Subject: Six-axis palletizing robot arm with vacuum gripper

Hello,

We supply robots to builders of packing lines. They ask us for a six-axis palletizing arm with a vacuum gripper, ready to bolt to the floor beside a conveyor. We would take 400 a year.

It must carry 20 kg, gripper included, with a reach of 1,710 mm from the base axis to the tool flange. Cartons weigh up to 12 kg, are up to 250 mm high and measure at least 420 x 240 mm on top. The gripper also lays paper sheets between layers. Carton tops lie 400 to 1,800 mm above the floor and 700 to 1,200 mm from the base axis, spread over 280° of turn. A 140° swing with full load may take 1.5 s. Cartons must land within ±2 mm.

The robot may cover 800 x 800 mm of floor. The arm itself may weigh 280 kg, for our installers' hoist. The hall has carton dust and is hosed down, so we need IP65. Supply is 400 V three-phase, 3 kVA. ISO 10218-1 applies. If control fails, the first three joints must be stopped mechanically, and a fitter must be able to move every joint by hand without drive power.

The tool flange is ISO 9409-1-50-4-M6. Our controller's cable ends in one heavy-duty hood, size 24 B (cut-out 35 x 112 mm, four M4 on 32 x 130 mm). Near the wrist our customers need a 19-contact M23 socket and two switched air lines at 6 bar.

Works cost should stay under €20,000 without the controller, and tooling under €80,000 in all. We know you as a machining and assembly works without a thread or profile grinder, so please design for that.

Kind regards

The designer's answer:

**Where the shoulder must stand**

The reach splits into 150 mm from axis 1 to axis 2, an upper arm of 825, a forearm of 625 and a hand of 110: 1,710 mm in all. With the flange down, the cups hang 233 mm below the wrist centre, so the wrist works between 633 and 2,033 mm above the floor.

Axis 2 lies 550 mm above the arm's foot. Bolted straight to the floor, the arm would need its wrist 1,483 mm above axis 2, and upper arm and forearm together reach only 1,450. So it needs a pedestal. At 1,200 mm out, any height from 483 to 1,083 mm works. I take 950, because the forearm then slopes down over a full stack. The pedestal is a welded steel tube, 324 by 8, between two plates. Its foot is 700 mm square.

**What each axis has to give**

The worst load on axis 2 is the arm stretched level: an estimated 1,160 N m, of which the payload makes 20 × 9.81 × 1.56 = 306. For axis 1 it is the swing. The stretched, loaded arm holds an estimated 1,130 J at 200°/s, so its inertia is 2 × 1,130 / 3.49² = 185 kg m². A swing of 140° in 1.5 s speeds up for half of that time, to 187°/s, which takes 185 × 3.26 / 0.75 = 804 N m.

An 8 N m motor through 130:1 at 85% gives 880 N m. That suits axis 1, but not the 1,160 of axis 2.

**Taking weight off axis 2**

A bigger motor for axis 2 would need 1,160 / (130 × 0.85) = 10.5 N m, and another joint size with it. An outside gas spring would stand in the dust. I put two compression springs inside the upper arm instead. A link rides on an eccentric of 32 mm throw, fixed to the shoulder, and compresses them as the arm leans.

The pair has 186 N/mm. It pulls 8.9 kN upright, without torque, and 15 kN level, which gives 15 × 32 = 480 N m. The drive keeps 680 N m, and at most about 710 at 75° of lean, inside its 880, and one joint module, but for its cable tube, stop hoop and oil fittings, serves both axes. At the end of travel each spring carries 9.65 kN and sees 8 × 9,650 × 65 × 1.37 / (π × 15³) = 648 MPa. Its fatigue life, from 300 MPa upright, is still to be worked out. A tie rod through each spring keeps it if it breaks.

**Joints that the shop can build**

A hobbed spur pair has 0.16 mm of play. As the last stage, at 68 mm radius, it would move the flange by 0.16 / 68 × 1,710 = 4 mm, the whole tolerance. Ahead of a 30:1 stage it moves it by 0.13 mm. So each of joints 1 to 4 has a hobbed pair first and a cycloidal stage last.

Complete hollow reducers would be simple, but they are dear and there are four to an arm. The price aim decides: we buy the profile-ground discs, pin rings and ring pins as matched sets, and make the hubs, shafts, spur gears and gear cases ourselves. Hubs and flanges are 42CrMo4. The eccentric shafts are 16MnCr5, case-hardened, since needles run on them.

One crossed roller bearing carries each output. On axis 1 it sees about 1,350 N m of weight and the 2,300 of axis 2's peak torque: 2 × 3,650 / 0.18 = 41 kN, against a static 128 kN.

Axis 3 has 100:1 and gives 360 N m, where forearm, wrist and payload ask about 260. Axis 4 has 90:1 and gives 110 N m.

**A wrist for two motors**

Long shafts from the elbow would fill the hollow forearm. I set both motors side by side at its front end, each on a worm. One wheel tilts the head; the other drives the flange through a cross shaft and a mitre pair. The worm sets are bought ground, with duplex threads, so that shims set their play.

A 12 kg carton held out sideways, with its gripper, asks about 52 N m of axis 5, which gives 69. On axis 6 a carton held 100 mm off centre asks 12 of 34 N m.

The worm of axis 5 has a lead angle of 5° and can lock itself at rest, so a push on the head may not move it. Its nose therefore has a 4 mm hexagon socket, behind a sealed plug in the wrist's front that opens with the same key. A fitter turns the worm there while a second person holds the brake's release button at the base, which is out of his reach. If only 40% of the effort gets through from rest, lifting that carton asks 52 / (46 × 0.4) = 2.8 N m of the key. With the forearm level and axis 4 at zero, the plug lies above the oil.

**Stopping a runaway arm**

A rigid stop would turn 1,130 J into a blow. On axes 1 to 3 a steel dog meets the lug of an annealed stainless hoop and stretches it. On axes 1 and 2 it yields over 16°, or 40 mm at the dog, with a mean force of 1,130 / 0.040 = 28 kN. The hoop is renewed afterwards.

**Closed castings, and lines inside**

Plate weldments would be heavier and would collect dust. Die-casting tools for parts this size don't fit the tooling money. The links are therefore cored sand castings in A356, with walls from 12 mm at the base to 6 at the forearm, and 3 mm of stock on machined faces. Round covers are turned from bar, which needs no pattern.

The 27 mm harness runs through the joints' tubes, of 34 and 30 mm bore. Only four lines go on through the 21 mm tube of axis 4. Beside the springs the harness lies in a stainless conduit. Lip seals close the oil rooms, face seals the gaps between links, and foam gaskets or O-rings the covers.

**Holding cartons and paper**

Two sawn aluminium rails carry twelve 50 mm cups, and their bores are the vacuum channels. The cups cover 375 × 200 mm. At 1.2 m radius the swing pushes a 12 kg carton sideways with 165 N. With friction of 0.5 the cups hold 0.5 × (12 × 66 − 118) = 337 N. Four outer cups on their own circuit lift the paper.

**Building and servicing it**

The joint modules are built on the bench and set into their castings. The spring cartridge is assembled under a press, and its tie rods then hold the preload. So the eccentric slides into an unloaded link, and one screw through the arm's crown hands the load over. The wrist slides into the forearm as a unit. Lines are drawn in from their far ends, so no plug passes a joint. The oil plugs of joints 1 to 4 lie behind covers, those of the wrist outside.

**Check against the brief**

- Payload 20 kg: met at rated torque with the arm stretched, on estimated link masses.
- Reach 1,710 mm: met.
- Carton size and weight: met by calculation; the grip on real cartons is to be tested. The gripper weighs about 6 kg, so a full carton makes 18.
- Paper sheets: to be tested.
- Working heights and distances: met. The farthest place needs 1,362 of 1,450 mm, with axis 2 at 112° of its 137.5°. The nearest folds axis 3 by 138° of its 150°.
- Turn of 280°: met, with 320°.
- Swing in 1.5 s: met by calculation: at full stretch 804 N m, and about 50 for the motor's rotor, of a peak of 2,300. Against the rated 880 that leaves little, on an estimated inertia, so the mean torque of a packing cycle has to be worked out; a carton 1,200 mm out asks less.
- Placing within ±2 mm: to be tested. An estimated 1.8 arcmin of lost motion on axis 1 is 0.9 mm at the flange.
- Floor space: met, 700 mm square.
- Arm mass: 248 kg estimated, to be weighed.
- 3 kVA: to be tested. The swing's load alone peaks at 804 × 3.26 / 0.85 = 3.1 kW, which the controller's DC link must buffer.
- IP65: missed as modelled. The two M12 service sockets need caps and the muffler a check valve, which the model lacks; with them it is to be tested.
- ISO 10218-1: to be assessed together with the controller.
- Mechanical stops: fitted on axes 1 to 3, to be tested.
- Moving by hand: missed on axis 5 for one fitter alone, and to be tested on all joints with their brakes released. Axis 5 is turned by key, with 2.8 N m by calculation, and takes a second person at the release button. One fitter alone can't do that: the wrist needs its own button, or the buyer must say whether two people will do. Released at full stretch, the loaded arm weighs 680 / 1.56 = 436 N at the flange, so it needs a hoist.
- Flange and controller socket: met, with four M6 on a 50 mm circle; cut-out 35 × 112 mm, four M4 on 32 × 130.
- M23 socket and two switched air lines: met on the bare arm, 250 to 310 mm behind the wrist centre. The fittings take 10 bar; the valves must be ordered for 6. Beside the vacuum gripper, which uses all three, it is missed. I ask the buyer whether customers need them beside this gripper too; that would take a second socket and two more valves, for which the forearm must find room. The model doesn't have them.
- Cost and tooling: not costed, which must be done for 400 a year before release. One module for two axes, bought gear sets, sand castings and turned covers serve both aims.

Some weak spots stay open. Axes 5 and 6 are coupled: both at top speed in the wrong sense would ask 6,560 rpm of a 5,000 rpm motor, so the controller must limit them. Axes 4 and 6 have no hard stop, so it must also keep them within safe limits. The gripper's lines run outside the forearm and narrow the travel of axes 4 and 6, by how much is to be settled. Of the discs' needle bearings, those of axis 3 have the shortest life, an estimated 3,600 h under unbroken rated torque at 15 rpm; their life in real cycles must be calculated.

design.py (build123d, millimetres) builds the pieces and their assembly, and ends with product, the parts list, where each made piece names the folder of its shop programs. Its other words: bodies: what moves as one, the first standing still; joins: how the copies of a body hold; joints: a tree, each at 0 in the pose drawn; loops: pins that close a linkage; couples: gears, screws, belts and cables; springs: their two ends; cables: drawn only; order: each copy with the way it comes from, and how far; show: about six seconds of the product at work; stands: false if it is held, hung or bolted down; mounted: what a wall, door or bench holds; yearly: how many are made in a year; spec: the ratings, loads, sizes and flows of such a product; drives: what moves each axis; tools: tool points with their payload; tolerances: datums, sizes and fits that matter, by piece. Part 1 of 5:

FILE: design.py
"""Six-axis palletizing arm of 20 kg payload and 1710 mm reach, on its pedestal, with a vacuum gripper."""
import math
from bisect import bisect
from dataclasses import dataclass, replace
from functools import cache
from itertools import accumulate

from build123d import *


# ---------------------------------------------------------------- Skeleton
# Each link is drawn in its own frame: x along axis 2, y forward, z up.
STAND = 950  # height of the pedestal
AXIS2_OUT, AXIS2_UP = 150, 550
UPPER_ARM, FOREARM, HAND = 825, 625, 110
POSE = {1: -7, 2: 0, 3: -90, 4: 0, 5: -90, 6: 0}  # from the upright, stretched arm
TRAVEL = {1: (-160, 160), 2: (-137.5, 137.5), 3: (-150, 150), 4: (-270, 270), 5: (-120, 105), 6: (-270, 270)}
SPEED = {1: 200, 2: 200, 3: 255, 4: 315, 5: 360, 6: 870}
SEAM = 3  # gap between two links
PILOT = 3  # depth of a link's recess for the output flange
BASE_TOP = 325
SIDE = -179  # end faces of shoulder and elbow, toward the upper arm
ELBOW_FRONT = 214
WRIST_BACK = -100

BASE = Pos(0, 0, STAND)
SHOULDER = BASE * Rot(0, 0, POSE[1])
ARM = SHOULDER * Pos(0, AXIS2_OUT, AXIS2_UP) * Rot(POSE[2], 0, 0)
ELBOW = ARM * Pos(0, 0, UPPER_ARM) * Rot(POSE[3] + 90, 0, 0)
FORE = ELBOW * Rot(0, POSE[4], 0)
WRIST = FORE * Pos(0, FOREARM, 0)
HEAD = WRIST * Rot(POSE[5], 0, 0)
TOOL = HEAD * Pos(0, HAND, 0) * Rot(90, 0, 0) * Rot(0, 0, -POSE[6])  # z points into the flange

# ---------------------------------------------------------------- Outer shapes
DRAFT = 1.5
WALL = {"base": 12, "shoulder": 11, "arm": 8, "elbow": 7, "forearm": 6}
STOCK = 3  # left on cast faces for machining
FOOT, FOOT_HIGH, FOOT_CORNER, FOOT_BOLTS = 376, 34, 48, 280
LOBE_WIDE, LOBE_HIGH, LOBE_RECESS, LOBE_NOTCH = 88, 74, 32, 27
FOOT_SEAT = 44  # under the heads of the foot's screws
COLUMN = [(181, 20), (180, 40), (166, 66), (162, 280), (158.5, 288), (157.5, BASE_TOP)]  # radius, z
BOX_WIDE, BOX_BACK, BOX_TOP = 234, -176, 264  # boss of the connector plate

# Shoulder in plan: z, x0, x1, y0, y1, fullness. Each list is one band between two creases.
SHOULDER_BANDS = [
    [(BASE_TOP + SEAM, -157, 157, -157, 157, 2), (455, -160, 160, -160, 160, 2)],
    [(455, -160, 160, -160, 160, 2), (495, -164, 169, -169, 232, 2.2), (532, -168, 175, -178, 284, 2.4)],
    [(532, -168, 175, -178, 284, 2.4), (AXIS2_UP, -168.5, 175.5, -178.5, 287, 2.4)],
    [(AXIS2_UP, -168.5, 175.5, -178.5, 287, 2.4), (600, -165, 172, -170, 279, 2.4), (650, -157, 163, -152, 254, 2.4)],
    [(650, -157, 163, -152, 254, 2.4), (680, -138, 124, -106, 224, 2.3), (702, -108, 78, -48, 194, 2.2), (716, -60, 22, 35, 155, 2)],
]
# The barrel of axis 2, on the far side
SHOULDER_BARREL = [(161, SIDE), (161, -95), (156, -40), (138, 20), (102, 75), (40, 118)]  # radius, x

# Upper arm: an outline round both hubs, drawn in by the second figure at each x.
ARM_LOW, ARM_HIGH, ARM_WAIST = 166, 133, 142  # radii of the ends, half width at the middle
ARM_CREST = -268
ARM_OUTSIDE = [(ARM_CREST, 0), (-296, 5), (-320, 19), (-337, 43), (-346, 78)]
ARM_INSIDE = [(ARM_CREST, 0), (-243, 4), (-223, 15), (-211, 35), (-206, 62)]
HUB_LOW, HUB_HIGH = 160.5, 127.5

# Elbow, forearm and wrist along axis 4: y, x0, x1, half height, fullness.
ELBOW_ROWS = [(-172, -88, 80, 70, 4), (-163, -99, 91, 83, 4), (-120, -114, 107, 112, 3.6), (-45, -127, 121, 136, 3.3),
              (40, -128, 124, 139, 3.1), (130, -121, 118, 128, 2.6), (ELBOW_FRONT, -109, 109, 109, 2)]
ELBOW_BARREL = [(128, SIDE), (128, -136), (125, -133), (128, 100), (126, 109), (120, 116), (108, 121), (70, 128), (25, 131)]  # radius, x
FOREARM_ROWS = [(ELBOW_FRONT + SEAM, -108, 108, 108, 2), (265, -105, 105, 103, 2.15), (350, -103, 103, 91, 3),
                (440, -105, 105, 87, 4.4), (FOREARM + WRIST_BACK, -105, 105, 87, 5)]
CHEEK = 85
WRIST_ROWS = [(WRIST_BACK, -105, 105, 87, 5), (-55, -101, 101, 86, 5),
              *[(CHEEK * math.sin(math.radians(a)), -w, w, CHEEK * math.cos(math.radians(a)), 5)
                for a, w in ((0, 97), (15, 96), (30, 95), (45, 94), (58, 92), (70, 88), (80, 82))]]

# ---------------------------------------------------------------- Standard sizes
PITCH = {3: 0.5, 4: 0.7, 5: 0.8, 6: 1, 8: 1.25, 10: 1.5, 12: 1.75, 16: 2}
CLEAR = {3: 3.4, 4: 4.5, 5: 5.5, 6: 6.6, 8: 9, 10: 11, 12: 13.5, 16: 17.5}
CAP_HEAD = {3: (5.5, 2.5), 4: (7, 3), 5: (8.5, 4), 6: (10, 5), 8: (13, 6), 10: (16, 8), 12: (18, 10), 16: (24, 14)}  # ISO 4762: head, key
G18, G14 = (9.728, 0.907), (13.157, 1.337)  # ISO 228 pipe threads: diameter, pitch
BULKHEAD, BULKHEAD_LONG, OUTLET_LONG = (14, 1), 20, 14  # thread of the bulkhead fittings for 6 mm tube; its length on a union and on the elbow
KEY_DEPTH = {3: (1.8, 1.4), 4: (2.5, 1.8), 5: (3, 2.3), 6: (3.5, 2.8), 8: (4, 3.3)}  # DIN 6885: in the shaft, in the hub
KEY_HIGH = {3: 3, 4: 4, 5: 5, 6: 6, 8: 7}
SLIP = 0.04  # taken off a spigot or a running shaft
PRESS = 0.03  # added to a shaft that is pressed in
LEAD = 0.5  # lead-in chamfer
BREAK = 0.5  # chamfer on cut edges that a hand meets
SNUG = 0.015  # added to a k5 bearing seat
EASY = 0.02  # added to a large H7 bearing bore
PIN_OVERSIZE = {"h5": 0, "m6": 0.015}
DRIVE_OVERSIZE = {20: 0.038, 12: 0.03, 8: 0.025}  # ISO 286 s4, by diameter: the middle of a band of 0.006 at most
CORD = 2  # of the O-rings
GLAND_WIDE, GLAND_DEEP = 2.7, 1.6  # 20% of squeeze, 73% of fill


# ---------------------------------------------------------------- Motors and joint modules
@dataclass(frozen=True)
class Motor:
    """A bought servo motor with brake and resolver, its flange and shaft made to order; its face is z = 0 and its shaft points to +z."""
    name: str
    square: float
    lengths: tuple  # flange, stator, brake, resolver
    spigot: float
    bolt_circle: float
    screw: tuple  # size, length
    shaft: tuple  # diameter, length, key
    rotor: tuple  # diameter, length
    grams: tuple  # stator, rotor, brake, resolver
    rating: str

    @property
    def spots(self):
        return ring_of(self.bolt_circle / 2, 4, 45)

    @property
    def socket(self):
        return front(self.square / 4, z=self.lengths[3] / 2 - sum(self.lengths))


BIG_MOTOR = Motor("Large", 108, (10, 110, 42, 26), 95, 115, (6, 20), (16, 40, 5), (60, 85), (4300, 1500, 1100, 200),
                  "2.5 kW, 8 N m, peak 22 N m, 4500 rpm, with shaft seal, resolver and 24 V brake 18 N m")
MID_MOTOR = Motor("Medium", 84, (8, 98, 38, 26), 70, 90, (5, 16), (14, 30, 5), (46, 68), (2700, 800, 650, 150),
                  "1.4 kW, 4.2 N m, peak 12 N m, 4500 rpm, with shaft seal, resolver and 24 V brake 9 N m")
SMALL_MOTOR = Motor("Small", 58, (8, 88, 30, 24), 40, 63, (4, 16), (9, 24, 3), (30, 60), (1100, 300, 270, 80),
                    "0.55 kW, 1.5 N m, peak 4.5 N m, 5000 rpm, with shaft seal, resolver and 24 V brake 2 N m")
TILT_MOTOR = replace(SMALL_MOTOR, name="Tilt", lengths=(8, 124, 30, 24), rotor=(30, 96), grams=(1550, 460, 290, 80),
                     rating="0.75 kW, 2.4 N m, peak 7 N m, 3000 rpm, with shaft seal, resolver and 24 V brake 2.5 N m")
MOTOR_SPIGOT = 3
PLUG_THREAD, PLUG_LONG = (16, 1), 14


@dataclass(frozen=True)
class Stop:
    """The end stop of a joint: a hoop round the clamp ring, keyed to it on one side and met by a dog on the other."""
    radius: float  # of the dog's path
    seat: float  # radius of the clamp ring inside the hoop
    band: tuple  # the hoop's section: width, thickness
    key: tuple  # its dovetail: width, depth
    dowel: tuple  # through clamp ring and pin ring into the casting: diameter, length


@dataclass(frozen=True)
class Module:
    """A hollow cycloidal joint. Its output face is z = 0, and its motor lies toward +x and -z."""
    name: str
    motor: Motor
    main: tuple  # crossed roller bearing: bore, outside, width
    flange: tuple  # output flange: diameter, thickness
    seal: tuple  # output seal: bore, outside, width
    outer: float
    spigot: float
    well: tuple  # counterbore of the casting: diameter, thickness of its floor
    mount: tuple  # screws into the casting: radius, size, length
    clamp: tuple  # screws of the clamp ring: size, length
    link: tuple  # screws through the link: size, length, thickness of the link, its centre hole
    pressure_ring: float  # thickness of the steel under their heads
    keeper: tuple  # screws of the output flange: radius, size, length
    hub_dowel: tuple  # four between output flange and hub: radius, diameter, length
    case: tuple  # screws of the gear case: radius, size, length, count
    rim: tuple  # the hub's shoulder: diameter, thickness
    lobes: int
    throw: float
    pins: tuple  # ring pins: radius, diameter
    drive: tuple  # drive pins: radius, diameter, length, roller's diameter
    disc: float  # thickness
    cam: tuple  # needle bearing: bore, outside
    journal: tuple  # bearings of the eccentric shaft
    key: int
    tube: tuple  # bore, outside
    tube_seal: tuple
    gear: tuple  # module, teeth of the wheel, teeth of the pinion, width
    length: float  # to the motor's face
    dowel: int
    stop: Stop = None

    @property
    def z_clamp(self):
        return -self.flange[1]

    @property
    def z_brim(self):
        return self.z_clamp + self.stop.band[1] + HOOP_END_PLAY

    @property
    def z_seat(self):
        return self.z_clamp - self.main[2]

    @property
    def z_hub(self):
        return self.z_seat - self.rim[1]

    @property
    def z_plate(self):
        return self.z_hub - 2 * self.disc - 3 * END_PLAY

    @property
    def z_case(self):
        return self.z_plate - THRUST_PLATE - CASE_SPIGOT

    @property
    def z_gear(self):
        return self.z_case - GEAR_ROOF

    @property
    def z_floor(self):
        return self.z_gear - self.gear[3] - GEAR_GAP

    @property
    def ring_bore(self):
        return 2 * self.pins[0] - self.pins[1] + 4 * self.throw + 0.8

    @property
    def offset(self):
        return self.gear[0] * (self.gear[1] + self.gear[2]) / 2

    @property
    def mount_spots(self):
        return ring_of(self.mount[0], 12, 15)[1:-1]

    @property
    def link_spots(self):
        return ring_of(self.drive[0], DRIVE_PINS, 180 / DRIVE_PINS)

    @property
    def clamp_spots(self):
        return [polar(self.mount[0], way * angle) for angle in CLAMP_SCREWS for way in (1, -1)]

    @property
    def case_spots(self):
        radius, _, _, count = self.case
        return [polar(radius, 180 + CASE_ARC * (k / (count - 1) - 0.5)) for k in range(count)]

    @property
    def hub_dowel_spots(self):
        return ring_of(self.hub_dowel[0], 4, 180 / DRIVE_PINS)

    @property
    def seat_dowel_spots(self):
        return ring_of(self.mount[0], 2, 90)


LARGE = Module("Large", BIG_MOTOR, main=(150, 210, 25), flange=(170, 20), seal=(170, 190, 8), outer=274, spigot=234, well=(304, 24),
               mount=(125, 8, 45), clamp=(6, 20), link=(12, 65, 18, 82), pressure_ring=10, keeper=(44, 6, 25), hub_dowel=(45, 8, 30),
               case=(111, 5, 55, 11), rim=(168, 6),
               lobes=30, throw=2, pins=(98, 12), drive=(60, 20, 50, 26), disc=14, cam=(70, 84), journal=(60, 78, 10), key=5,
               tube=(34, 45), tube_seal=(45, 62, 8), gear=(1.5, 91, 21, 14), length=130, dowel=8,
               stop=Stop(144.5, 133, band=(5.5, 12), key=(56, 16), dowel=(8, 55)))
MEDIUM = Module("Medium", MID_MOTOR, main=(100, 150, 20), flange=(115, 16), seal=(115, 135, 7), outer=202, spigot=170, well=(232, 20),
                mount=(91, 6, 35), clamp=(5, 16), link=(10, 60, 18, 58), pressure_ring=10, keeper=(29, 4, 20), hub_dowel=(30.5, 6, 24),
                case=(80.5, 4, 40, 6), rim=(114, 5),
                lobes=25, throw=1.5, pins=(70, 8), drive=(41, 12, 36, 15), disc=10, cam=(50, 60), journal=(45, 58, 7), key=4,
                tube=(30, 35), tube_seal=(35, 45, 7), gear=(1.25, 84, 21, 11), length=101, dowel=6,
                stop=Stop(107, 97.5, band=(3.5, 8), key=(42, 13), dowel=(6, 45)))
SMALL = Module("Small", SMALL_MOTOR, main=(80, 120, 16), flange=(90, 15), seal=(90, 110, 7), outer=162, spigot=138, well=(186, 18),
               mount=(74.5, 5, 30), clamp=(4, 12), link=(6, 45, 14, 46), pressure_ring=5, keeper=(24, 4, 16), hub_dowel=(25, 5, 20),
               case=(65, 4, 35, 6), rim=(92, 4),
               lobes=20, throw=1.2, pins=(56, 6), drive=(33, 8, 30, 11), disc=8, cam=(40, 48), journal=(35, 47, 7), key=3,
               tube=(21, 25), tube_seal=(25, 35, 7), gear=(1, 90, 20, 8), length=86, dowel=6)
END_PLAY, THRUST_PLATE, CASE_SPIGOT, GEAR_GAP, GEAR_ROOF = 0.2, 2, 4, 2, 5
HUB_NOSE, HUB_GAP, CLAMP_LIP = 5, 0.1, 2
SET_SCREW = (4, 4)
DRIVE_PINS = 8
DOWEL_SUNK = 2  # of the hub's dowels, under the output face
CLAMP_SCREWS, CASE_ARC = (25, 120), 275  # angles to each side of the motor; the arc that the gear case's screws span, opposite it
# The large gear case hands the counterbalance's 500 N m and 5 kN, and the motor stage's 95 N m, to the pin ring.
# Its screws hold 980 N m by friction, and its two dowels alone would take it all with 5.2 kN each.
CASE_DOWEL, CASE_DOWEL_AT, CASE_WASHER = (6, 55), (111.5, 84), (5.3, 10, 1)  # at: radius, angle; the washer is ISO 7089
CLAMP_TOP = -5
# Discs, pin ring and ring pins are bought as a matched set, hardened to 60 HRC and ground within 0.002, since the shop has no profile
# grinder. With that error and this play the flanks see 1240 to 1390 MPa at rated torque and last at 1500; at the peak they see
# 1900 MPa, and dent at 4000
LOBE_PLAY, ROLLER_PLAY, ROLLER_SLACK = 0.005, 0.016, 0.005  # on the lobes, on the drive pin, in the disc: 1.8 arcmin of lost motion on axes 1 and 2
ROLLER_BAND = 0.003  # to each side of a roller's ground sizes, which leaves it 0.010 to 0.022 on its pin
NEEDLE_PLAY = 0.01
BACKLASH = 0.08  # taken off each spur tooth, ahead of the reduction
TUBE_COLLAR, TUBE_BUSH = (5, 3), (2, 8)  # collar: width, thickness; bush: thickness of its lip, length in the bore
OIL_THREAD, FILL_THREAD, FILL_SEAT, FILL_PASSAGE = (12, 1.5), (8, 1), 13, 5
# A dog on the link meets the lug of a hoop of annealed stainless steel, and stretches the half of the hoop behind it. The stretched, loaded
# arm brings 1130 J at 200 deg/s; unbraked, it stops in 16 degrees with 41 kN at most. The hoop takes 1500 J, and is renewed after a crash.
# That force puts 120 MPa on the wall of the dog's pocket, 6 kN on a screw of the dog, and 5.9 kN m on the module's screws and dowels.
DOG = dict(long=30, wide=9, proud=22, toe_in=8, foot=(34, 64, 7), sunk=10)  # foot: width, length, corner
HOOP_PLAY, HOOP_END_PLAY, DOVETAIL = 0.3, 0.5, 15  # the hoop lies in grease
SWITCH, SWITCH_GAP = (8, 1, 50), 1  # inductive limit switch: thread, pitch, length; it senses to 2 mm and is set by its nut
SWITCH_PAST, STOP_PAST = 0.5, 1.5  # degrees beyond the range
SEAM_SEAL = 3  # width of its section, and depth of its seat
SEAL_TRACK = (210, 320, 1)  # bore, outside, thickness

# ---------------------------------------------------------------- Covers
GASKET, GASKET_SHEET = 1, 1.5  # closed-cell foam, squeezed a third; a steel shim under each screw sets the gap
SHOULDER_SPLIT = (36, 606, 37.5, 5)  # x and z of the cover's face, its slope to the side and its rise to the front
ELBOW_SPLIT = (22, -76, -48)  # x, y and bearing of the cover's face
ARM_END = -127  # face of the spring cover
# Places of the screws on each cover's face.
SHOULDER_SCREWS = [(-38, -152), (141, -60), (140, 120), (66, 236), (-66, 228), (-143, 70)]
ELBOW_SCREWS = [(-125, 0), (-15, 117), (125, 72), (125, -72), (-15, -117)]
ARM_END_SCREWS = [(-201, 52), (-201, -52), (-317, 0)]
COVER_SEAT, COVER_BOSS = 9, 22
COVER_RECESS, SHOULDER_RECESS = 14, 24  # round the screws' heads
ELBOW_SCALLOP = (24, 6, -68, -12)  # the tail of the rear screw's recess: diameter, depth, x of its two ends
HUB_COVER = (252, 220, -348, 118)  # outside, opening, x of its seat, screws' radius
TOP_COVER = (140, 108, -341, 62)
HUB_RIM, TOP_RIM = 15, 8  # thickness of the casting under these two covers
FLOOR_PLATE = (332, 3, 10, 158)  # diameter, thickness, depth of its recess, screws' radius
PANEL = (194, 170, 22, 6)  # connector plate: width, height, corner, thickness
PANEL_AT = (-169, 164)  # y, z
PANEL_SCREWS, PANEL_WINDOW = (84, 72), (154, 140, 14)
HATCH = (104, 124, 14, 6)  # valve plate on the forearm
HATCH_AT = (345, 102)  # y, z
HATCH_PAD = (5, 34, 7)  # its cast pad: margin at the root, height, draft
HATCH_SCREWS, HATCH_WINDOW = (42, 52), (70, 100, 10)
EYE_AT, EYE_BOSS = (-156, 52, 706), 34
BOARD = (84, 60, 1.6)
BOARD_AT, BOARD_HOLES, BOARD_OFF = (24, -26), (37, 25), 40

# ---------------------------------------------------------------- Counterbalance
# A drawbar cartridge: the lower seat hangs from the beam on two tie rods, and the link's pull rod draws the upper seat down on the springs.
SPRING_X, SPRING_Y = -264, 53
SPRING_SPOTS = [(0, SPRING_Y), (0, -SPRING_Y)]
# 93 N/mm each: the pair pulls 8.9 kN with the arm upright, 15 kN with it level and 19.3 kN at the end of its range.
SPRING = dict(wire=15, outer=80, coils=20, free=478, fitted=430)
CRANK = 32  # throw of the fixed eccentric
CRANK_BEARING = (120, 150, 16)
CRANK_RING, LINK_RING = (117.2, 124, 2.5), (144.8, 152.8, 2.5)  # snap rings SW 120 and SB 150 as fitted: bore, outside, thickness
CRANK_FACES = (-12.5, 20)  # of the eccentric, outward from the springs' plane
LINK_EYE, LINK_THICK, YOKE_TOP = 184, 25, 158
YOKE_HALF, YOKE_NECK, YOKE_DROP = 80, 22, 48  # half widths of its shoulders and its top, and the height between them
ROD, ROD_SOCKET, ROD_SUNK = 20, 20.1, 5  # diameter of all three rods, from h6 shafting; bore and depth of their sockets
ROD_STUD, ROD_BUSH = (16, 20), (20, 23, 20)
ROD_SCREW, ROD_THREAD, STUD_RELIEF = 12, 27, (13, 4)  # relief: diameter, width
SEAT = dict(end=76, waist=50, blend=12, lower=20, upper=32)  # outline of both spring seats, and the thickness of each
SPRING_GUIDE = dict(outer=48, long=100, flange=3, pilot=26, play=0.2)
YOKE_GAP, TENSION = 2, 3  # under the lower seat; how far the tensioning screw draws the upper seat off the beam
LOWER_SEAT = YOKE_TOP + YOKE_GAP + SEAT["lower"]  # the seats' faces toward the springs
UPPER_SEAT = LOWER_SEAT + SPRING["fitted"] + 2 * SPRING_GUIDE["flange"]
BEAM, BEAM_CORNER = (56, 136, 48), 12  # along x, y, z
BEAM_LOW = UPPER_SEAT + SEAT["upper"] + TENSION
BEAM_PIN = (20, 16, BEAM_LOW + BEAM[2] / 2)  # diameter, depth in the beam, z
BEAM_BUSH = (20, 23, 15)
BEAM_BOSS, BEAM_RIB = 40, dict(wide=22, down=260, up=60, toe=8, blend=6, draft=3)  # down and up from the pin
TIE_ROD, PULL_ROD = BEAM_LOW - LOWER_SEAT + 2 * ROD_SUNK, UPPER_SEAT - YOKE_TOP + ROD_SUNK
CROWN_THREAD, CROWN_PLUG = (22, 1.5), (10, 1)  # the way to the tensioning screw; plug: length, depth under the crown
ANCHOR_OUT = 105  # the tube of axis 2 stands so far beyond the output face
ANCHOR_CLIP = (42.5, 52, 1.75)  # DIN 471 for a 45 mm shaft
SPLINE, SPLINE_PLAY = (0.8, 54), 0.01  # module, teeth
SPLINE_RELIEF = (40.6, 9.2, 1)  # for the hob to run out: diameter, width, corner
ANCHOR_FLANGE = dict(outer=108, thick=10, flat=28.5, screws=46, dowel=8)  # the flat clears the motor
SUPPORT_BEARING, SUPPORT_CLIP = (45, 85, 28), (76, 88.5, 3)  # DIN 472 for an 85 mm bore
SUPPORT = dict(flange=139, thick=LARGE.pressure_ring, barrel=100, pilot=8, seat=26, end=60)  # seat and end from the output face
CLAMP_BAND, CLAMP_WALL = 15, 2.5  # of the harness's P-clips
SHOULDER_POST, FOREARM_POST = 50, 40  # lengths of the posts that carry them
CLAMP_DROP = 75  # of the shoulder's clip, below axis 2
WRIST_BUNDLE, COIL_CLAMP = 18, (22, -36)  # the four lines beyond axis 4, and the place of their clip under the valve plate
HARNESS_X, HARNESS_D = -318, 27  # the harness on its way up the arm
BRIDGE, BRIDGE_Z, BRIDGE_Y = (20, 176, 2), 60, 80  # it is tied to this strip
CONDUIT, CONDUIT_AT, CONDUIT_LEAN = (28, 1, 530), (-321, 10, 135), 3.5  # it leads the harness past the springs: diameter, wall, length
CONDUIT_LUG, CONDUIT_LUGS, CONDUIT_SCREW = (20, 30, 3), (45, 360), 16  # the lugs' places along the conduit; from its middle to their screws
CONDUIT_CAP, CONDUIT_GRIP = (25, 31, 8, 3), 0.3  # bore, outside, length on the conduit, thickness of its lip; its stretch, a side
EARTH_AT = (20, -97)  # z, y

# ---------------------------------------------------------------- Wrist
HEAD_HALF, FORK_HALF, HEAD_BARREL, NOSE = 41, 42, 86, (81, 85)
FORK_FLOOR = [(-69, 95), (-62, 0), (-68, -25), (-90, -65), (-92, -95)]  # y, z
WHEEL_X, WHEEL_WIDE, WHEEL_BORE = 63, 16, 28
WORM_CENTRES, WORM_TILT = 57, 15
# The worm sets are bought as matched pairs, since the shop can neither grind a thread nor hob a throat
WORMS = {5: (2, 46, 1), 6: (1.5, 64, 2)}  # axial module, teeth of the wheel, starts
WHEEL_FACE = {5: 16, 6: 13}
WRIST_PLAY = 0.02  # of each mesh, set by shims: 1.5 arcmin on axis 5 and 4 on axis 6
WORM_SHIM, CHEEK_SHIM, CROSS_SHIM, FLANGE_SHIM = (15, 21, 1), (37, 47, 0.5), (20, 28, 1), (35, 45, 1)  # DIN 988, the middle of each graded set
WORM_THREAD, WORM_NUT = (15, 1), (25, 5)  # lock nut KM 2
WORM_HALF, WORM_NOSE, WORM_TAIL, WORM_MOTOR = 16, 34, -76, -80  # along the worm, from the mesh
WORM_BEARING, WORM_NEEDLE, WORM_SHOULDER = (15, 35, 16), (10, 14, 10), -54
WORM_PORT, WORM_SOCKET = 50, (4, 7)  # to turn the tilt worm by hand: seat of the port's plug, from the mesh; hexagon socket in the worm's nose: flats, depth
CHAMBER, CHEEK_FACE = 100, 90
TILT_FLOOR, ROLL_FLOOR = 52, 55.5  # of the two wheels' chambers
WHEEL_GAP = 0.4  # the least between a worm wheel's rim and its chamber
SPIGOT_BAND = 0.011  # to each side of a cheek cover's spigot: in its H6 bore it never has more than 0.003 of play
CHEEK_COVER = (126, 57)  # diameter, screws' radius
CHEEK_BEARING, CHEEK_BEARING_X = (25, 47, 12), 77
TRUNNION_SEAL, CROSS_SEAL, FLANGE_SEAL = (50, 62, 7), (55, 63, 5), (40, 52, 7)
# The head runs in the tilt side's cheek bearing and in a floating one on its sleeve, 136 apart.
# The payload's 500 N and 63 N m put 770 N on either at most, against static ratings of 7.4 and 6.1 kN.
SLEEVE_BEARING, SLEEVE_BEARING_X, SLEEVE_FLOAT = (50, 65, 7), 49.5, 0.5
CROSS_SEAL_X = SLEEVE_BEARING_X - SLEEVE_FLOAT - CROSS_SEAL[2]
WHEEL_RECESS = (72, 3.5)  # the roll wheel clears that bearing: diameter, depth
TRUNNION_SCREWS, TRUNNION_RING = 19, 45  # radius of the screws and dowels, bore of the O-ring round them
TRUNNION_DOWEL, WHEEL_KEY = (5, 40), (8, 20)
TAIL_BEARING, CROSS_BEARING, FLANGE_BEARING = (12, 28, 8), (30, 47, 9), (35, 62, 14)
HEAD_SLEEVE = dict(sunk=2, bore=43, end=57, groove=35, ring=51)  # sunk: the bearing in its mouth; x of its outer end and of its groove; bore of the O-ring
CROSS_COLLAR = 35
MITRE = dict(module=3, teeth=18, face=12, bore=20, front=18, back=30, key=6)
HEAD_SEAT = MITRE["back"] + CROSS_SHIM[2]  # from the wrist centre to the bearing behind each mitre gear
END_WASHER = (6.6, 28, 3.5)
HEAD_ROOM, GEAR_ROOM, HEAD_FLOOR = 51, 59, 27
HEAD_PORTS, HEAD_PORT_SINK = [(14, 0), (-14, 0)], 3.5
NOSE_BEARING_Y, NOSE_CAP, NOSE_SCREWS = 66, 9, 36.5
TOOL_FLANGE = dict(outer=63, circle=50, pilot=31.5, thick=12, dowel=6)  # ISO 9409-1-50-4-M6
WRIST_SCREWS = {30: [(16, 70), (-16, 70)], 80: [(63, -67), (-63, -67)]}  # by length; the long ones pass through the cheeks
WRIST_DOWELS = [(30, -54), (-30, -54)]
WRIST_THREAD = 14  # of each screw in the forearm

# ---------------------------------------------------------------- Gripper and pedestal
ADAPTER = (70, 32)
CARRIER = (220, 195, 8)
RAIL = dict(side=45, long=390, y=75, bore=11.8, slot=(8, 9), lip=1)
RAIL_SCREWS = (90, 178)  # x of the screws from the carrier and from the outriggers
CUPS, CUP_PITCH = 6, 65
OUTRIGGER = (6, 315, 60)  # thickness, x and y of its cups
PEDESTAL_TOP, PEDESTAL_CORNER = (400, 25), 30
PEDESTAL_HOLE = 120  # in the middle of both plates
PEDESTAL_FOOT = (700, 20)
PEDESTAL_TUBE = (324, 8)
GUSSET = (230, 300, 10)
ANCHORS, ANCHOR_HOLE = 600, 22
DUCT, DUCT_HOLE = (-45, -234), 60  # where the cables leave through the foot

# ---------------------------------------------------------------- Modelling helpers
def facing(origin, normal, across):
    """A work plane whose z looks out of the piece."""
    return Plane(origin=origin, z_dir=normal, x_dir=across)


def left(x, y=0, z=0):
    return facing((x, y, z), (-1, 0, 0), (0, 0, 1))


def right(x, y=0, z=0):
    return facing((x, y, z), (1, 0, 0), (0, 0, 1))


def front(y, x=0, z=0):
    return facing((x, y, z), (0, 1, 0), (-1, 0, 0))


def back(y, x=0, z=0):
    return facing((x, y, z), (0, -1, 0), (1, 0, 0))


def top(z, x=0, y=0):
    return facing((x, y, z), (0, 0, 1), (1, 0, 0))


def under(z, x=0, y=0):
    return facing((x, y, z), (0, 0, -1), (1, 0, 0))


def flipped(plane):
    return facing(plane.origin, -plane.z_dir, plane.x_dir)


def polar(radius, angle):
    return radius * math.cos(math.radians(angle)), radius * math.sin(math.radians(angle))


def ring_of(radius, count, start=0):
    return [polar(radius, start + 360 * k / count) for k in range(count)]


def corners(x, y):
    return [(x, y), (-x, y), (-x, -y), (x, -y)]


def chamfered(profile):
    """The corners (r, z) of a turned profile; a third figure chamfers its corner."""
    out = []
    for before, here, after in zip([profile[-1], *profile], profile, [*profile[1:], profile[0]]):
        for other in (before, after) if len(here) > 2 else ():
            share = here[2] / math.dist(here[:2], other[:2])
            out.append((here[0] + (other[0] - here[0]) * share, here[1] + (other[1] - here[1]) * share))
        if len(here) == 2:
            out.append(here)
    return out


def turned(profile, plane=Plane.XY):
    """A solid of revolution about the plane's z."""
    with BuildPart() as solid:
        with BuildSketch(Plane.XZ):
            with BuildLine():
                Polyline(*chamfered(profile), close=True)
            make_face()
        revolve(axis=Axis.Z)
    return plane.location * solid.part


def closed(side):
    """A list of (radius, z), closed along the axis."""
    return [(0, side[0][1]), *side, (0, side[-1][1])]


def sleeve(bore, outer, z0, z1, edge=0):
    return [(*p, edge) if edge and p[0] else p for p in ((bore / 2, z0), (outer / 2, z0), (outer / 2, z1), (bore / 2, z1))]


def rod(plane, d, z0, z1, at=(0, 0)):
    return Solid.make_cylinder(d / 2, z1 - z0, facing(plane.from_local_coords((*at, z0)), plane.z_dir, plane.x_dir))


def block(plane, wide, high, corner, z0, z1, at=(0, 0)):
    with BuildPart() as solid:
        with BuildSketch(plane.offset(z0)):
            with Locations(at):
                RectangleRounded(wide, high, corner) if corner else Rectangle(wide, high)
        extrude(amount=z1 - z0)
    return solid.part


def half_oval(half, high, fullness, lean=0, count=12):
    """Evenly spaced points over one half of a superellipse, which leans in from its widest line for draft."""
    turns = [k * math.pi / 400 for k in range(401)]
    rise = [math.sin(t) ** (2 / fullness) if 0 < k < 400 else 0 for k, t in enumerate(turns)]
    fine = [Vector((half - lean * r) * math.copysign(abs(math.cos(t)) ** (2 / fullness), math.cos(t)), high * r)
            for t, r in zip(turns, rise)]
    run = [0, *accumulate((b - a).length for a, b in zip(fine, fine[1:]))]
    spots = [(bisect(run, s := run[-1] * k / count) - 1, s) for k in range(1, count)]
    return [fine[0], *(fine[i] + (fine[i + 1] - fine[i]) * ((s - run[i]) / (run[i + 1] - run[i])) for i, s in spots), fine[-1]]


def plan_section(z, x0, x1, y0, y1, fullness):
    middle, half = Vector((x0 + x1) / 2, (y0 + y1) / 2, z), half_oval((x1 - x0) / 2, (y1 - y0) / 2, fullness)
    way = Vector(0, (half[1] - half[0]).length)
    return Wire([Edge.make_spline([middle + p * side for p in half], [way * side, -way * side], parameters=list(range(len(half))), scale=False)
                 for side in (1, -1)])


def cross_section(y, x0, x1, high, fullness):
    edges, lean = [], math.tan(math.radians(DRAFT)) * high * min(fullness - 2, 1)
    for side in (1, -1):
        points = [Vector((x0 + x1) / 2 + p.X, y, side * p.Y) for p in half_oval((x1 - x0) / 2, high, fullness, lean)]
        ways = [Vector(-lean, 0, way * side * high).normalized() * (points[1] - points[0]).length for way in (1, -1)]
        edges.append(Edge.make_spline(points, ways, parameters=list(range(len(points))), scale=False))
    return Wire(edges)


def even(rows, count):
    """Rows at even steps, on curves that pass through the given ones and never overshoot them."""
    steps = [math.hypot(b[0] - a[0], max(abs(v - u) for u, v in zip(a[1:4], b[1:4]))) for a, b in zip(rows, rows[1:])]
    rates = [[(v - u) / h for u, v in zip(a, b)] for a, b, h in zip(rows, rows[1:], steps)]
    slopes = [rates[0], *([2 * p * q / (p + q) if p * q > 0 else 0 for p, q in zip(a, b)] for a, b in zip(rates, rates[1:])), rates[-1]]
    out = []
    for i in range(count):
        s, k = i * sum(steps) / (count - 1), 0
        while k < len(steps) - 1 and s > steps[k]:
            s, k = s - steps[k], k + 1
        t, h = s / steps[k], steps[k]
        out.append([(1 + 2 * t) * (1 - t) ** 2 * a + t * (1 - t) ** 2 * h * p + t * t * (3 - 2 * t) * b + t * t * (t - 1) * h * q
                    for a, b, p, q in zip(rows[k], rows[k + 1], slopes[k], slopes[k + 1])])
    return out


def body(rows, wall=0, count=20):
    """A smooth solid along y; with a wall, the room inside it."""
    return Solid.make_loft([cross_section(y, x0 + wall, x1 - wall, high - wall, n) for y, x0, x1, high, n in even(rows, count)])


# ---------------------------------------------------------------- Skins
@cache
def base_skin():
    with BuildPart() as foot:
        with BuildSketch():
            RectangleRounded(FOOT, FOOT, FOOT_CORNER)
        extrude(amount=FOOT_HIGH, taper=2)
        fillet(foot.edges().group_by(Axis.Z)[-1], 5)
    with BuildPart() as lobes:
        with BuildSketch(top(10)):
            SlotCenterToCenter(FOOT_BOLTS * math.sqrt(2) - 8, LOBE_WIDE)
        extrude(amount=LOBE_HIGH - 10, taper=3)
        fillet(lobes.edges().group_by(Axis.Z)[-1], 22)
    with BuildPart() as boss:
        with BuildSketch(top(15, y=BOX_BACK / 2)):
            RectangleRounded(BOX_WIDE, -BOX_BACK, 14)
        extrude(amount=BOX_TOP - 15, taper=1.1)
        fillet(boss.edges().group_by(Axis.Z)[-1], 8)
    with BuildPart() as skin:
        add(turned(closed(COLUMN)))
        add(foot.part)
        add(boss.part)
        for angle in (45, -45):
            add(lobes.part, rotation=(0, 0, angle))
        with BuildSketch(top(FOOT_SEAT + 1.5)):  # each screw's recess is cast open to the front or back
            with Locations(*corners(FOOT_BOLTS / 2, (FOOT_BOLTS + LOBE_WIDE) / 2)):
                SlotCenterToCenter(LOBE_WIDE, LOBE_NOTCH, rotation=90)
        extrude(amount=LOBE_HIGH - FOOT_SEAT, taper=-2, mode=Mode.SUBTRACT)
    return skin.part


def bullet(side, plane):
    """A barrel that runs straight between its first two points, then curves in."""
    with BuildPart() as solid:
        with BuildSketch(Plane.XZ):
            with BuildLine():
                Polyline(side[-1], (0, side[-1][1]), (0, side[0][1]), *side[:2])
                Spline(*side[1:], tangents=[(0, 1), (-0.9, 0.4)])
            make_face()
        revolve(axis=Axis.Z)
    return plane.location * solid.part


AXIS2 = facing((0, AXIS2_OUT, AXIS2_UP), (1, 0, 0), (0, -1, 0))


@cache
def shoulder_skin():
    with BuildPart() as skin:
        for band in SHOULDER_BANDS:
            add(Solid.make_loft([plan_section(*row) for row in band]))
        add(bullet(SHOULDER_BARREL, AXIS2))
    return skin.part


def arm_outline(x, inset):
    """Two round ends, joined by hollow arcs that touch both."""
    middle = UPPER_ARM / 2
    reach = middle ** 2 / (ARM_LOW + ARM_HIGH - 2 * ARM_WAIST)  # radius of the hollow flanks
    z = middle + ((reach + ARM_LOW) ** 2 - (reach + ARM_HIGH) ** 2) / (2 * UPPER_ARM)
    centre = Vector(0, math.sqrt((reach + ARM_LOW) ** 2 - z * z), z)
    low, waist, high = (Vector(x, 0, 0) + centre + (Vector(0, 0, h) - centre).normalized() * (reach + inset) for h in (0, middle, UPPER_ARM))
    low_, waist_, high_ = (Vector(p.X, -p.Y, p.Z) for p in (low, waist, high))
    return Wire([Edge.make_three_point_arc(low, waist, high),
                 Edge.make_three_point_arc(high, (x, 0, UPPER_ARM + ARM_HIGH - inset), high_),
                 Edge.make_three_point_arc(high_, waist_, low_),
                 Edge.make_three_point_arc(low_, (x, 0, inset - ARM_LOW), low)])


@cache
def arm_skin():
    with BuildPart() as skin:
        for half in (ARM_OUTSIDE, ARM_INSIDE):
            add(Solid.make_loft([arm_outline(*row) for row in half]))
        for radius, z in ((HUB_LOW, 0), (HUB_HIGH, UPPER_ARM)):
            add(turned(closed([(radius + 1.8, ARM_CREST + 4), (radius, SIDE - SEAM)]), right(0, z=z)))
    return skin.part


@cache
def elbow_skin():
    with BuildPart() as skin:
        add(body(ELBOW_ROWS, count=28))
        add(turned(closed(ELBOW_BARREL), right(0)))
    return skin.part


@cache
def forearm_skin():
    return body(FOREARM_ROWS, count=12)


@cache
def wrist_skin():
    return body(WRIST_ROWS)


# ---------------------------------------------------------------- Machined features
@dataclass
class Cut:
    """Holes or pockets at spots of a work plane, running down from it."""
    kind: str  # drill, tap, ream, bore, pocket, rim or mouth for the edge of a face or a hole, or back for a spot face or groove behind a narrower bore
    plane: Plane
    spots: list
    size: object  # a diameter; for a pocket or a rim, width, height and corner radius
    depth: float
    through: bool = False
    pitch: float = 0
    cored: float = 0  # diameter of the hole that is there before
    over: float = 0  # how far metal stands above the plane
    lead: float = 0
    fit: bool = False  # bored to H7, as is every bore with a lead-in


CENTRE = [(0, 0)]


def drilled(plane, spots, d, depth):
    return Cut("drill", plane, spots, d, depth, through=True)


def tapped(plane, spots, thread, depth, through=False):
    d, pitch = thread if isinstance(thread, tuple) else (thread, PITCH[thread])
    return Cut("tap", plane, spots, d, depth, through, pitch)


def reamed(plane, spots, d, depth, through=False):
    return Cut("ream", plane, spots, d, depth, through)


def bored(plane, d, depth, spots=CENTRE, **more):
    return Cut("bore", plane, spots, d, depth, **more)


def pocket(plane, size, depth, spots=CENTRE, **more):
    return Cut("pocket", plane, spots, size, depth, **more)


def broken(plane, size, spots=CENTRE):
    """The chamfer round a face, given by its diameter or as a rounded rectangle."""
    return Cut("rim", plane, spots, size if isinstance(size, tuple) else (size, size, size / 2), BREAK)


def countersunk(plane, d, spots=CENTRE, lead=BREAK):
    """The chamfer at the mouth of a hole."""
    return Cut("mouth", plane, spots, d, lead, lead=lead)


def rim_chip(wide, high, corner, depth):
    """What a chamfer takes off such a face; it reaches past the edge for the draft of a cast wall."""
    if wide == high == 2 * corner:
        return turned([(corner - depth, 0), (corner + 1, -depth - 1), (corner + 1, 0)])
    with BuildPart() as chip:
        add(block(Plane.XY, wide + 2, high + 2, corner + 1, -depth - 2, 0))
        with BuildSketch(top(-depth - 2)):
            RectangleRounded(wide + 4, high + 4, corner + 2)
        extrude(amount=depth + 3, taper=45, mode=Mode.SUBTRACT)
    return chip.part


def gland(plane, bore):
    """The recess for an O-ring at the mouth of a bore."""
    return bored(plane, bore + 2 * GLAND_WIDE, GLAND_DEEP, cored=bore)


def sunk(plane, spots, size, depth, sink):
    """Clearance holes with a counterbore for the cap head."""
    return [bored(plane, CAP_HEAD[size][0] + 1, sink, spots), drilled(plane.offset(-sink), spots, CLEAR[size], depth - sink)]


def pilot_drill(cut):
    """Diameter and full depth of the drill that goes ahead of a tap or reamer."""
    if cut.kind == "tap":
        return round((cut.size - cut.pitch) * 20) / 20, cut.depth + 2 * cut.pitch
    return cut.size - 0.2, cut.depth + 1


def cutters(cut):
    r, low = 0 if cut.kind in ("pocket", "rim") else cut.size / 2, -cut.depth - 0.5 * cut.through
    if cut.kind == "pocket":
        tool = block(Plane.XY, *cut.size, low, cut.over)
    elif cut.kind == "rim":
        tool = rim_chip(*cut.size, cut.depth)
    elif cut.kind == "mouth":
        tool = turned(closed([(r + cut.lead + 1, 1), (r - 1, low - 1)]))
    elif cut.kind in ("tap", "ream") and not cut.through:
        d, deep = pilot_drill(cut)
        tool = turned([(0, cut.over), (r, cut.over), (r, low), (d / 2, low), (d / 2, -deep), (0, -deep - d / 2 * math.tan(math.radians(20)))])
    elif cut.lead:
        tool = turned(closed([(r + cut.lead, 0), (r, -cut.lead), (r, low)]))
    else:
        tool = rod(Plane.XY, cut.size, low, cut.over)
    return [cut.plane.location * Pos(*spot) * tool for spot in cut.spots]


def machine(cuts):
    for cut in cuts:
        add(cutters(cut), mode=Mode.SUBTRACT)


def machined(blank, cuts=(), *less):
    with BuildPart() as piece:
        add(blank)
        machine(cuts)
        for solid in less:
            add(solid, mode=Mode.SUBTRACT)
    return piece.part


def key_seats(d, key, z0, z1, count=1, over=0.2):
    """A keyseat on the +x side of a shaft, and a second one opposite."""
    sides = right(d / 2, z=(z0 + z1) / 2), left(-d / 2, z=(z0 + z1) / 2)
    return [pocket(side, (z1 - z0, key, key / 2 - 0.001), KEY_DEPTH[key][0], over=over) for side in sides[:count]]


def dowel_slot(plane, spot, d):
    """It clocks a piece that a pilot or another dowel has already centred."""
    return pocket(plane, (d + 2, d + SLIP, d / 2), d + 1, [spot])


def keyway(d, key, z0, z1):
    reach = d / 2 + KEY_DEPTH[key][1]
    return block(Plane.XY, reach, key, 0, z0, z1, (reach / 2, 0))


def flank(module, teeth, backlash, top_land=0):
    """Radius and half angle of an involute tooth at its foot, middle and tip."""
    pitch, alpha = module * teeth / 2, math.radians(20)
    base = pitch * math.cos(alpha)
    foot, tip = max(base, pitch - 1.25 * module), pitch + module + top_land
    half = (math.pi * module / 2 - backlash) / (2 * pitch) + math.tan(alpha) - alpha
    return [(r, math.degrees(half - math.tan(a := math.acos(base / r)) + a)) for r in (foot, (foot + tip) / 2, tip)]


def gear_outline(module, teeth, backlash=BACKLASH, top_land=0):
    """Involute teeth, the first on +x."""
    side, root, step = flank(module, teeth, backlash, top_land), module * (teeth / 2 - 1.25), 360 / teeth
    edges = []
    for k in range(teeth):
        up, down = ([polar(r, k * step + way * a) for r, a in side] for way in (-1, 1))
        feet = [polar(root, k * step + a) for a in (-side[0][1], side[0][1], step - side[0][1])]
        edges += [Edge.make_three_point_arc(*up), Edge.make_line(up[2], down[2]), Edge.make_three_point_arc(*down), Edge.make_line(*feet[1:])]
        if side[0][0] > root:
            edges += [Edge.make_line(feet[0], up[0]), Edge.make_line(down[0], feet[1])]
    return Wire(edges)


# ---------------------------------------------------------------- Joint modules
def pin_ring_profile(m):
    """Each end has a recess for an O-ring."""
    bore, seat, spigot = m.ring_bore / 2, m.main[1] / 2, (m.spigot - SLIP) / 2
    low, high, wall = m.z_case + GLAND_DEEP, m.z_clamp - CLAMP_LIP - GLAND_DEEP, seat + CORD + 0.1
    return [(bore, low, LEAD), (wall, low), (wall, m.z_case), (spigot, m.z_case, 1), (spigot, m.z_seat), (m.outer / 2, m.z_seat, LEAD),
            (m.outer / 2, m.z_clamp, LEAD), (seat + GLAND_WIDE, m.z_clamp, 0.3), (seat + GLAND_WIDE, high), (seat, high, 0.3), (seat, m.z_seat), (bore, m.z_seat)]


def seat_dowel_holes(m, face, depth, through=True):
    return [reamed(face, m.seat_dowel_spots, m.stop.dowel[0], depth, through)] if m.stop else []


CASE_DOWELS = [polar(CASE_DOWEL_AT[0], way * CASE_DOWEL_AT[1]) for way in (1, -1)]


def pin_ring_cuts(m):
    case_dowels = [reamed(under(m.z_case), CASE_DOWELS, CASE_DOWEL[0], CASE_DOWEL[1] + 1 - m.length - m.z_case)] if m is LARGE else []
    return [drilled(top(m.z_clamp), m.mount_spots, CLEAR[m.mount[1]], m.main[2]), *seat_dowel_holes(m, top(m.z_clamp), m.main[2]),
            tapped(top(m.z_clamp), m.clamp_spots, m.clamp[0], 2 * m.clamp[0] + 2), tapped(under(m.z_case), m.case_spots, m.case[1], 12), *case_dowels]


def pin_grooves(m):
    return reamed(under(m.z_case), ring_of(m.pins[0], m.lobes + 1), m.pins[1], m.z_seat - m.z_case, through=True)


def pin_ring(m):
    """The module's housing: it seats the main bearing and carries the ring pins in half-round grooves."""
    return machined(turned(pin_ring_profile(m)), [pin_grooves(m), *pin_ring_cuts(m)])


def clamp_ring_profile(m):
    seat, floor = m.seal[1] / 2, CLAMP_TOP - m.seal[2] - 0.3
    inner, outer, lip = m.main[1] / 2 + 0.2, m.main[1] / 2 + GLAND_WIDE - SLIP, m.z_clamp - CLAMP_LIP
    rim = [(m.stop.seat, m.z_clamp), (m.stop.seat, m.z_brim), (m.outer / 2, m.z_brim)] if m.stop else [(m.outer / 2, m.z_clamp, LEAD)]
    return [(seat - 3, m.z_clamp), (inner, m.z_clamp), (inner, lip), (outer, lip, 0.3), (outer, m.z_clamp),
            *rim, (m.outer / 2, CLAMP_TOP, LEAD), (seat, CLAMP_TOP, LEAD), (seat, floor), (seat - 3, floor)]


def clamp_ring_cuts(m):
    face, thick = top(CLAMP_TOP), CLAMP_TOP - m.z_clamp
    return [*sunk(face, m.mount_spots, m.mount[1], thick, m.mount[1]), *sunk(face, m.clamp_spots, m.clamp[0], thick, m.clamp[0]), *seat_dowel_holes(m, face, thick)]


def hoop_seat(m, play=0):
    """The clamp ring's outline inside the hoop, with a dovetail slot on the motor's side."""
    (wide, deep), r = m.stop.key, m.stop.seat
    mouth = wide / 2 - deep * math.tan(math.radians(DOVETAIL))
    with BuildSketch() as outline:
        Circle(r)
        Polygon((r - deep, wide / 2), (r - deep, -wide / 2), (r + 1, -mouth), (r + 1, mouth), align=None, mode=Mode.SUBTRACT)
        fillet(outline.vertices().group_by(Axis.X)[-1], 1.5)
        fillet([v for v in outline.vertices() if abs(v.X - r + deep) < 0.01], 3.5)
        if play:
            offset(amount=play)
    return outline.sketch


def clamp_ring(m):
    """Clamps the main bearing's outer ring and holds the output seal, which its lip centres. On axes 1 to 3 its brim also keeps the stop hoop."""
    # It is lapped at assembly to nip the bearing by 0.02; drawn at the nominal size
    with BuildPart() as ring:
        add(turned(clamp_ring_profile(m)))
        if m.stop:
            with BuildSketch(top(m.z_clamp)):
                Circle(m.outer / 2 + 1)
                add(hoop_seat(m), mode=Mode.SUBTRACT)
            extrude(amount=m.z_brim - m.z_clamp, mode=Mode.SUBTRACT)
        machine(clamp_ring_cuts(m))
    return ring.part

def stop_hoop(m, axis):
    """The ends of its lug lie flat on the dog's where they meet."""
    end = Rot(0, 0, TRAVEL[axis][1] + STOP_PAST) * Pos(m.stop.radius, DOG["long"] / 2) * Rot(0, 0, DOG["toe_in"])
    foot, tip = (tuple((end * Pos(x, 0)).position)[:2] for x in (-DOG["wide"], DOG["wide"] / 2 - 0.5))
    with BuildPart() as hoop:
        with BuildSketch() as outline:
            with BuildLine():
                Polyline(tip, foot, (foot[0], -foot[1]), (tip[0], -tip[1]))
                ThreePointArc(tip, (-math.hypot(*tip), 0), (tip[0], -tip[1]))
            make_face()
            Circle(m.stop.seat + HOOP_PLAY + m.stop.band[0])
            fillet([v for v in outline.vertices() if abs(v.Y) > 1], 1.5)
            add(hoop_seat(m, HOOP_PLAY), mode=Mode.SUBTRACT)
        extrude(amount=m.stop.band[1])
    return hoop.part


def hub_profile(m):
    seat, z_top, floor = m.journal[1] / 2, m.z_clamp - HUB_GAP, m.z_hub + 1 + m.journal[2]
    bore = m.tube[1] / 2 + 1
    nose, step_r, step_z = m.tube_seal[1] / 2, m.main[0] / 2 - GLAND_WIDE, m.z_clamp - GLAND_DEEP
    return [(seat, m.z_hub, LEAD), (m.rim[0] / 2, m.z_hub, LEAD), (m.rim[0] / 2, m.z_seat), (m.main[0] / 2, m.z_seat),
            (m.main[0] / 2, step_z, 0.3), (step_r, step_z), (step_r, z_top),
            (nose - SLIP / 2, z_top), (nose - SLIP / 2, z_top + HUB_NOSE, LEAD), (bore, z_top + HUB_NOSE, LEAD),
            (bore, floor + 1), (seat - 2, floor + 1), (seat - 2, floor), (seat, floor)]


def drive_pin_depth(m):
    return m.drive[2] - 2 * m.disc - END_PLAY


FILL_SPOT = [(-LARGE.keeper[0], 0)]


def hub_cuts(m):
    """The far side stands in oil, so all holes are blind but the one through which axis 1 is filled, dipped and vented."""
    face, (size, long, grip, _) = top(m.z_clamp - HUB_GAP), m.link
    filler = [tapped(face, FILL_SPOT, FILL_THREAD, 10), drilled(face, FILL_SPOT, FILL_PASSAGE, m.z_clamp - m.z_hub)] if m is LARGE else []
    return [*filler, tapped(face, ring_of(m.keeper[0], 2, 90), m.keeper[1], m.keeper[2] + m.keeper[1] + 2 - m.flange[1]),
            tapped(face, m.link_spots, size, long - m.pressure_ring - grip - m.flange[1] + 1.6 * PITCH[size]),
            reamed(face, m.hub_dowel_spots, m.hub_dowel[1], m.hub_dowel[2] + DOWEL_SUNK + 0.5 - m.flange[1]),
            reamed(under(m.z_hub), ring_of(m.drive[0], DRIVE_PINS), m.drive[1], drive_pin_depth(m))]


def output_hub(m):
    """Runs in the main bearing and carries the drive pins."""
    return machined(turned(hub_profile(m)), hub_cuts(m))


def flange_profile(m):
    seat, floor, recess = m.tube_seal[1] / 2, -m.tube_seal[2] - 0.3, m.z_clamp + HUB_NOSE + 0.3
    step_z = m.z_clamp + GLAND_DEEP - HUB_GAP
    return [(seat, step_z, 0.3), (seat + GLAND_WIDE, step_z), (seat + GLAND_WIDE, m.z_clamp),
            (m.flange[0] / 2, m.z_clamp, 1), (m.flange[0] / 2, 0, LEAD), (seat, 0, LEAD),
            (seat, floor), (seat - 3, floor), (seat - 3, recess), (seat, recess)]


def flange_cuts(m):
    return [drilled(top(0), m.link_spots, CLEAR[m.link[0]], m.flange[1]), reamed(top(0), m.hub_dowel_spots, m.hub_dowel[1], m.flange[1], through=True),
            *sunk(top(0), ring_of(m.keeper[0], 2, 90), m.keeper[1], m.flange[1], m.keeper[1] + 0.5),
            reamed(top(0), [(m.drive[0], 0)], m.dowel, m.dowel), *([drilled(top(0), FILL_SPOT, FILL_SEAT, m.flange[1])] if m is LARGE else [])]


def output_flange(m):
    """Clamps the main bearing's inner ring; its hardened and ground rim is the seal's track and the link's pilot."""
    return machined(turned(flange_profile(m)), flange_cuts(m))


def pressure_ring_profile(m):
    wide = CAP_HEAD[m.link[0]][0] + 1
    return sleeve(2 * m.drive[0] - wide, 2 * m.drive[0] + wide, 0, m.pressure_ring, 0.3)


def pressure_ring_cuts(m):
    return [drilled(top(m.pressure_ring), m.link_spots, CLEAR[m.link[0]], m.pressure_ring)]


def pressure_ring(m):
    """Spreads the preload of the link's screws over the casting: 55 kN a screw and 75 MPa on axis 1, which then holds 2900 N m by friction alone."""
    return machined(turned(pressure_ring_profile(m)), pressure_ring_cuts(m))


def cam_spans(m):
    """Centre, lower and upper end of each cam."""
    middle = (m.z_hub + m.z_plate) / 2
    return [(m.throw, middle + 1, m.z_hub), (-m.throw, m.z_plate, middle - 1)]


def eccentric_profile(m):
    bore, journal, collar = m.tube[1] / 2 + 1, (m.journal[0] + SNUG) / 2, m.cam[0] / 2 - m.throw - 0.2
    nose, tail = m.z_hub + 1 + m.journal[2], m.z_floor - m.journal[2]
    return [(bore, tail), (journal, tail, LEAD), (journal, m.z_gear), (collar, m.z_gear), (collar, m.z_hub + 1),
            (journal, m.z_hub + 1), (journal, nose, LEAD), (bore, nose)]


def eccentric_cuts(m):
    return key_seats(m.journal[0], m.key, m.z_floor + 1, m.z_gear - 1)


def eccentric_shaft(m):
    """Hollow, with two cams half a turn apart."""
    with BuildPart() as shaft:
        add(turned(eccentric_profile(m)))
        for x, z0, z1 in cam_spans(m):
            with BuildSketch(top(z0)):
                with Locations((x, 0)):
                    Circle(m.cam[0] / 2)
                Circle(m.tube[1] / 2 + 1, mode=Mode.SUBTRACT)
            extrude(amount=z1 - z0)
        machine(eccentric_cuts(m))
    return shaft.part


def lobe_point(m, t):
    """Where a ring pin touches the disc; t runs through 360 degrees round the disc."""
    pins, (radius, d) = m.lobes + 1, m.pins
    centre = Vector(polar(radius, t)) - Vector(polar(m.throw, pins * t))
    normal = (Vector(polar(radius, t)) - Vector(polar(m.throw * pins, pins * t))).normalized()
    return centre - normal * (d / 2 + LOBE_PLAY)


def lobe_arcs(m):
    """The cycloid as arcs, each by three points."""
    half = [0, 0.04, 0.09, 0.15, 0.23, 0.35]
    shares = [*half, 0.5, *(1 - s for s in half[::-1])]
    return [[lobe_point(m, (k + s) * 360 / m.lobes) for s in (a, (a + b) / 2, b)] for k in range(m.lobes) for a, b in zip(shares, shares[1:])]


def disc_cuts(m):
    return [bored(top(m.disc), m.cam[1], m.disc, through=True),
            bored(top(m.disc), m.drive[3] + 2 * m.throw, m.disc, ring_of(m.drive[0], DRIVE_PINS), through=True, fit=True)]


def cycloidal_disc(m):
    with BuildPart() as disc:
        extrude(Face(Wire([Edge.make_three_point_arc(*arc) for arc in lobe_arcs(m)])), m.disc, dir=(0, 0, 1))
        machine(disc_cuts(m))
    return disc.part


def roller_profile(m):
    return sleeve(m.drive[1] + DRIVE_OVERSIZE[m.drive[1]] + ROLLER_PLAY, m.drive[3] - ROLLER_SLACK, 0, 2 * m.disc + END_PLAY, 0.3)


def drive_roller(m):
    return turned(roller_profile(m))


def thrust_plate(m):
    """Keeps discs, rollers and ring pins in."""
    return turned(sleeve(m.cam[0] + 2 * m.throw + 1, m.ring_bore - 0.8, 0, THRUST_PLATE))


def gear_profile(module, teeth, bore, wide, hub, hub_long):
    tip = module * (teeth / 2 + 1)
    return [(bore / 2, -hub_long, 0.3), (hub / 2, -hub_long), (hub / 2, 0), (tip, 0), (tip, wide), (bore / 2, wide, 0.3)]


def spur_gear(module, teeth, bore, wide, hub, hub_long, key):
    with BuildPart() as gear:
        extrude(Face(gear_outline(module, teeth)), wide, dir=(0, 0, 1))
        add(rod(Plane.XY, hub, -hub_long, 0))
        add(gear_bore(bore, -hub_long, wide), mode=Mode.SUBTRACT)
        add(keyway(bore, key, -hub_long, wide), mode=Mode.SUBTRACT)
    return gear.part


def gear_bore(d, z0, z1):
    return turned(closed([(d / 2 + 0.3, z0), (d / 2, z0 + 0.3), (d / 2, z1 - 0.3), (d / 2 + 0.3, z1)]))


def input_gear_sizes(m):
    return m.gear[0], m.gear[1], m.journal[0], m.gear[3], m.journal[0] + 7, GEAR_GAP, m.key


def pinion_sizes(m):
    return m.gear[0], m.gear[2], m.motor.shaft[0], m.gear[3] + 2, m.gear[0] * (m.gear[2] - 3), 8, m.motor.shaft[2]


def input_gear(m):
    return spur_gear(*input_gear_sizes(m))


def pinion_cuts(m):
    """The key drives it; a set screw keeps it on the shaft."""
    _, _, bore, _, hub, hub_long, _ = pinion_sizes(m)
    return [tapped(front(hub / 2, z=-hub_long / 2), CENTRE, SET_SCREW[0], (hub - bore) / 2 + 0.5, through=True)]


def pinion(m):
    return machined(spur_gear(*pinion_sizes(m)), pinion_cuts(m))


def motor_seat(plane, motor):
    """O-ring recess, register and screw holes for a motor."""
    return [bored(plane, motor.spigot, MOTOR_SPIGOT + 0.5, fit=True), gland(plane, motor.spigot),
            tapped(plane, motor.spots, motor.screw[0], motor.screw[1] - motor.lengths[0] + 1.5)]


def gear_case_outline(m):
    reach = m.offset + m.motor.square / 2
    with BuildSketch() as outline:
        Circle(m.spigot / 2 - 0.5)
        with Locations((reach / 2, 0)):
            Rectangle(reach, m.motor.square)
        fillet([v for v in outline.vertices() if abs(v.Y) > 1], 12)
    return outline.sketch


def oil_spots(m):
    """Large modules: drain, level and filler as they lie on axis 2. The others have one plug, which the arm turns to the top or the bottom."""
    return [polar(m.gear[0] * m.gear[1] / 2 - 3.25, angle) for angle in (90, 180, 270)] if m is LARGE else [(8 - m.gear[0] * m.gear[1] / 2, 0)]


def clip_reach(d):
    """From the middle of a P-clip's loop to its screw; the legs are longer than usual, so that a straight driver passes the loop."""
    return d / 2 + CLAMP_WALL + 7


ANCHOR_SCREWS = [polar(ANCHOR_FLANGE["screws"], angle) for angle in range(70, 291, 55)]
ANCHOR_DOWELS = [polar(ANCHOR_FLANGE["screws"], way * 97.5) for way in (1, -1)]
POST_SPOT = (-clip_reach(HARNESS_D), CLAMP_DROP)


def anchor_seat(plane):
    """Both large cases get these holes; axis 2 uses them."""
    return [tapped(plane, ANCHOR_SCREWS, 8, 17), reamed(plane, ANCHOR_DOWELS, ANCHOR_FLANGE["dowel"], ANCHOR_FLANGE["thick"] + 1), tapped(plane, [POST_SPOT], 6, 12)]


def gear_case_cuts(m):
    inside, outside, floor = top(m.z_case + CASE_SPIGOT), under(-m.length), top(m.z_floor)
    return [bored(inside, m.gear[0] * (m.gear[1] + 2) + 5, m.z_case + CASE_SPIGOT - m.z_floor),
            bored(outside, m.gear[0] * (m.gear[2] + 2) + 5, m.length + m.z_gear + 2, [(m.offset, 0)]),
            bored(floor, m.journal[1] - 4, m.journal[2] + 1.5),
            bored(floor, m.journal[1], m.journal[2] + END_PLAY, cored=m.journal[1] - 4, lead=LEAD),
            bored(floor.offset(-m.journal[2] - 1.5), m.tube[1], m.z_floor + m.length - m.journal[2] - 1.5, through=True, fit=True),
            gland(outside, m.tube[1]), *(anchor_seat(outside) if m is LARGE else []),
            *motor_seat(under(-m.length, m.offset), m.motor),
            drilled(outside, m.case_spots, CLEAR[m.case[1]], m.z_case + m.length),
            *([reamed(outside, CASE_DOWELS, CASE_DOWEL[0], m.z_case + m.length, through=True)] if m is LARGE else []),
            tapped(outside, oil_spots(m), OIL_THREAD, m.z_floor + m.length, through=True)]


def gear_case(m):
    """Closes the oil room, and carries the motor, the rear bearing and the cable tube."""
    with BuildPart() as case:
        extrude(Pos(0, 0, -m.length) * gear_case_outline(m), m.z_case + m.length)
        add(rod(Plane.XY, m.ring_bore - SLIP, m.z_case, m.z_case + CASE_SPIGOT))
        machine(gear_case_cuts(m))
    return case.part


def tube_foot(m, rim, thick):
    """The collar, which covers an O-ring, and the seat that is pressed into the gear case."""
    bore, r, tail, grip = m.tube[0] / 2, m.tube[1] / 2, -m.length - thick, m.z_floor - m.journal[2]
    return [(bore, tail, 0.8), (rim, tail), (rim, -m.length), (r + PRESS, -m.length), (r + PRESS, grip), (r, grip + 1)]
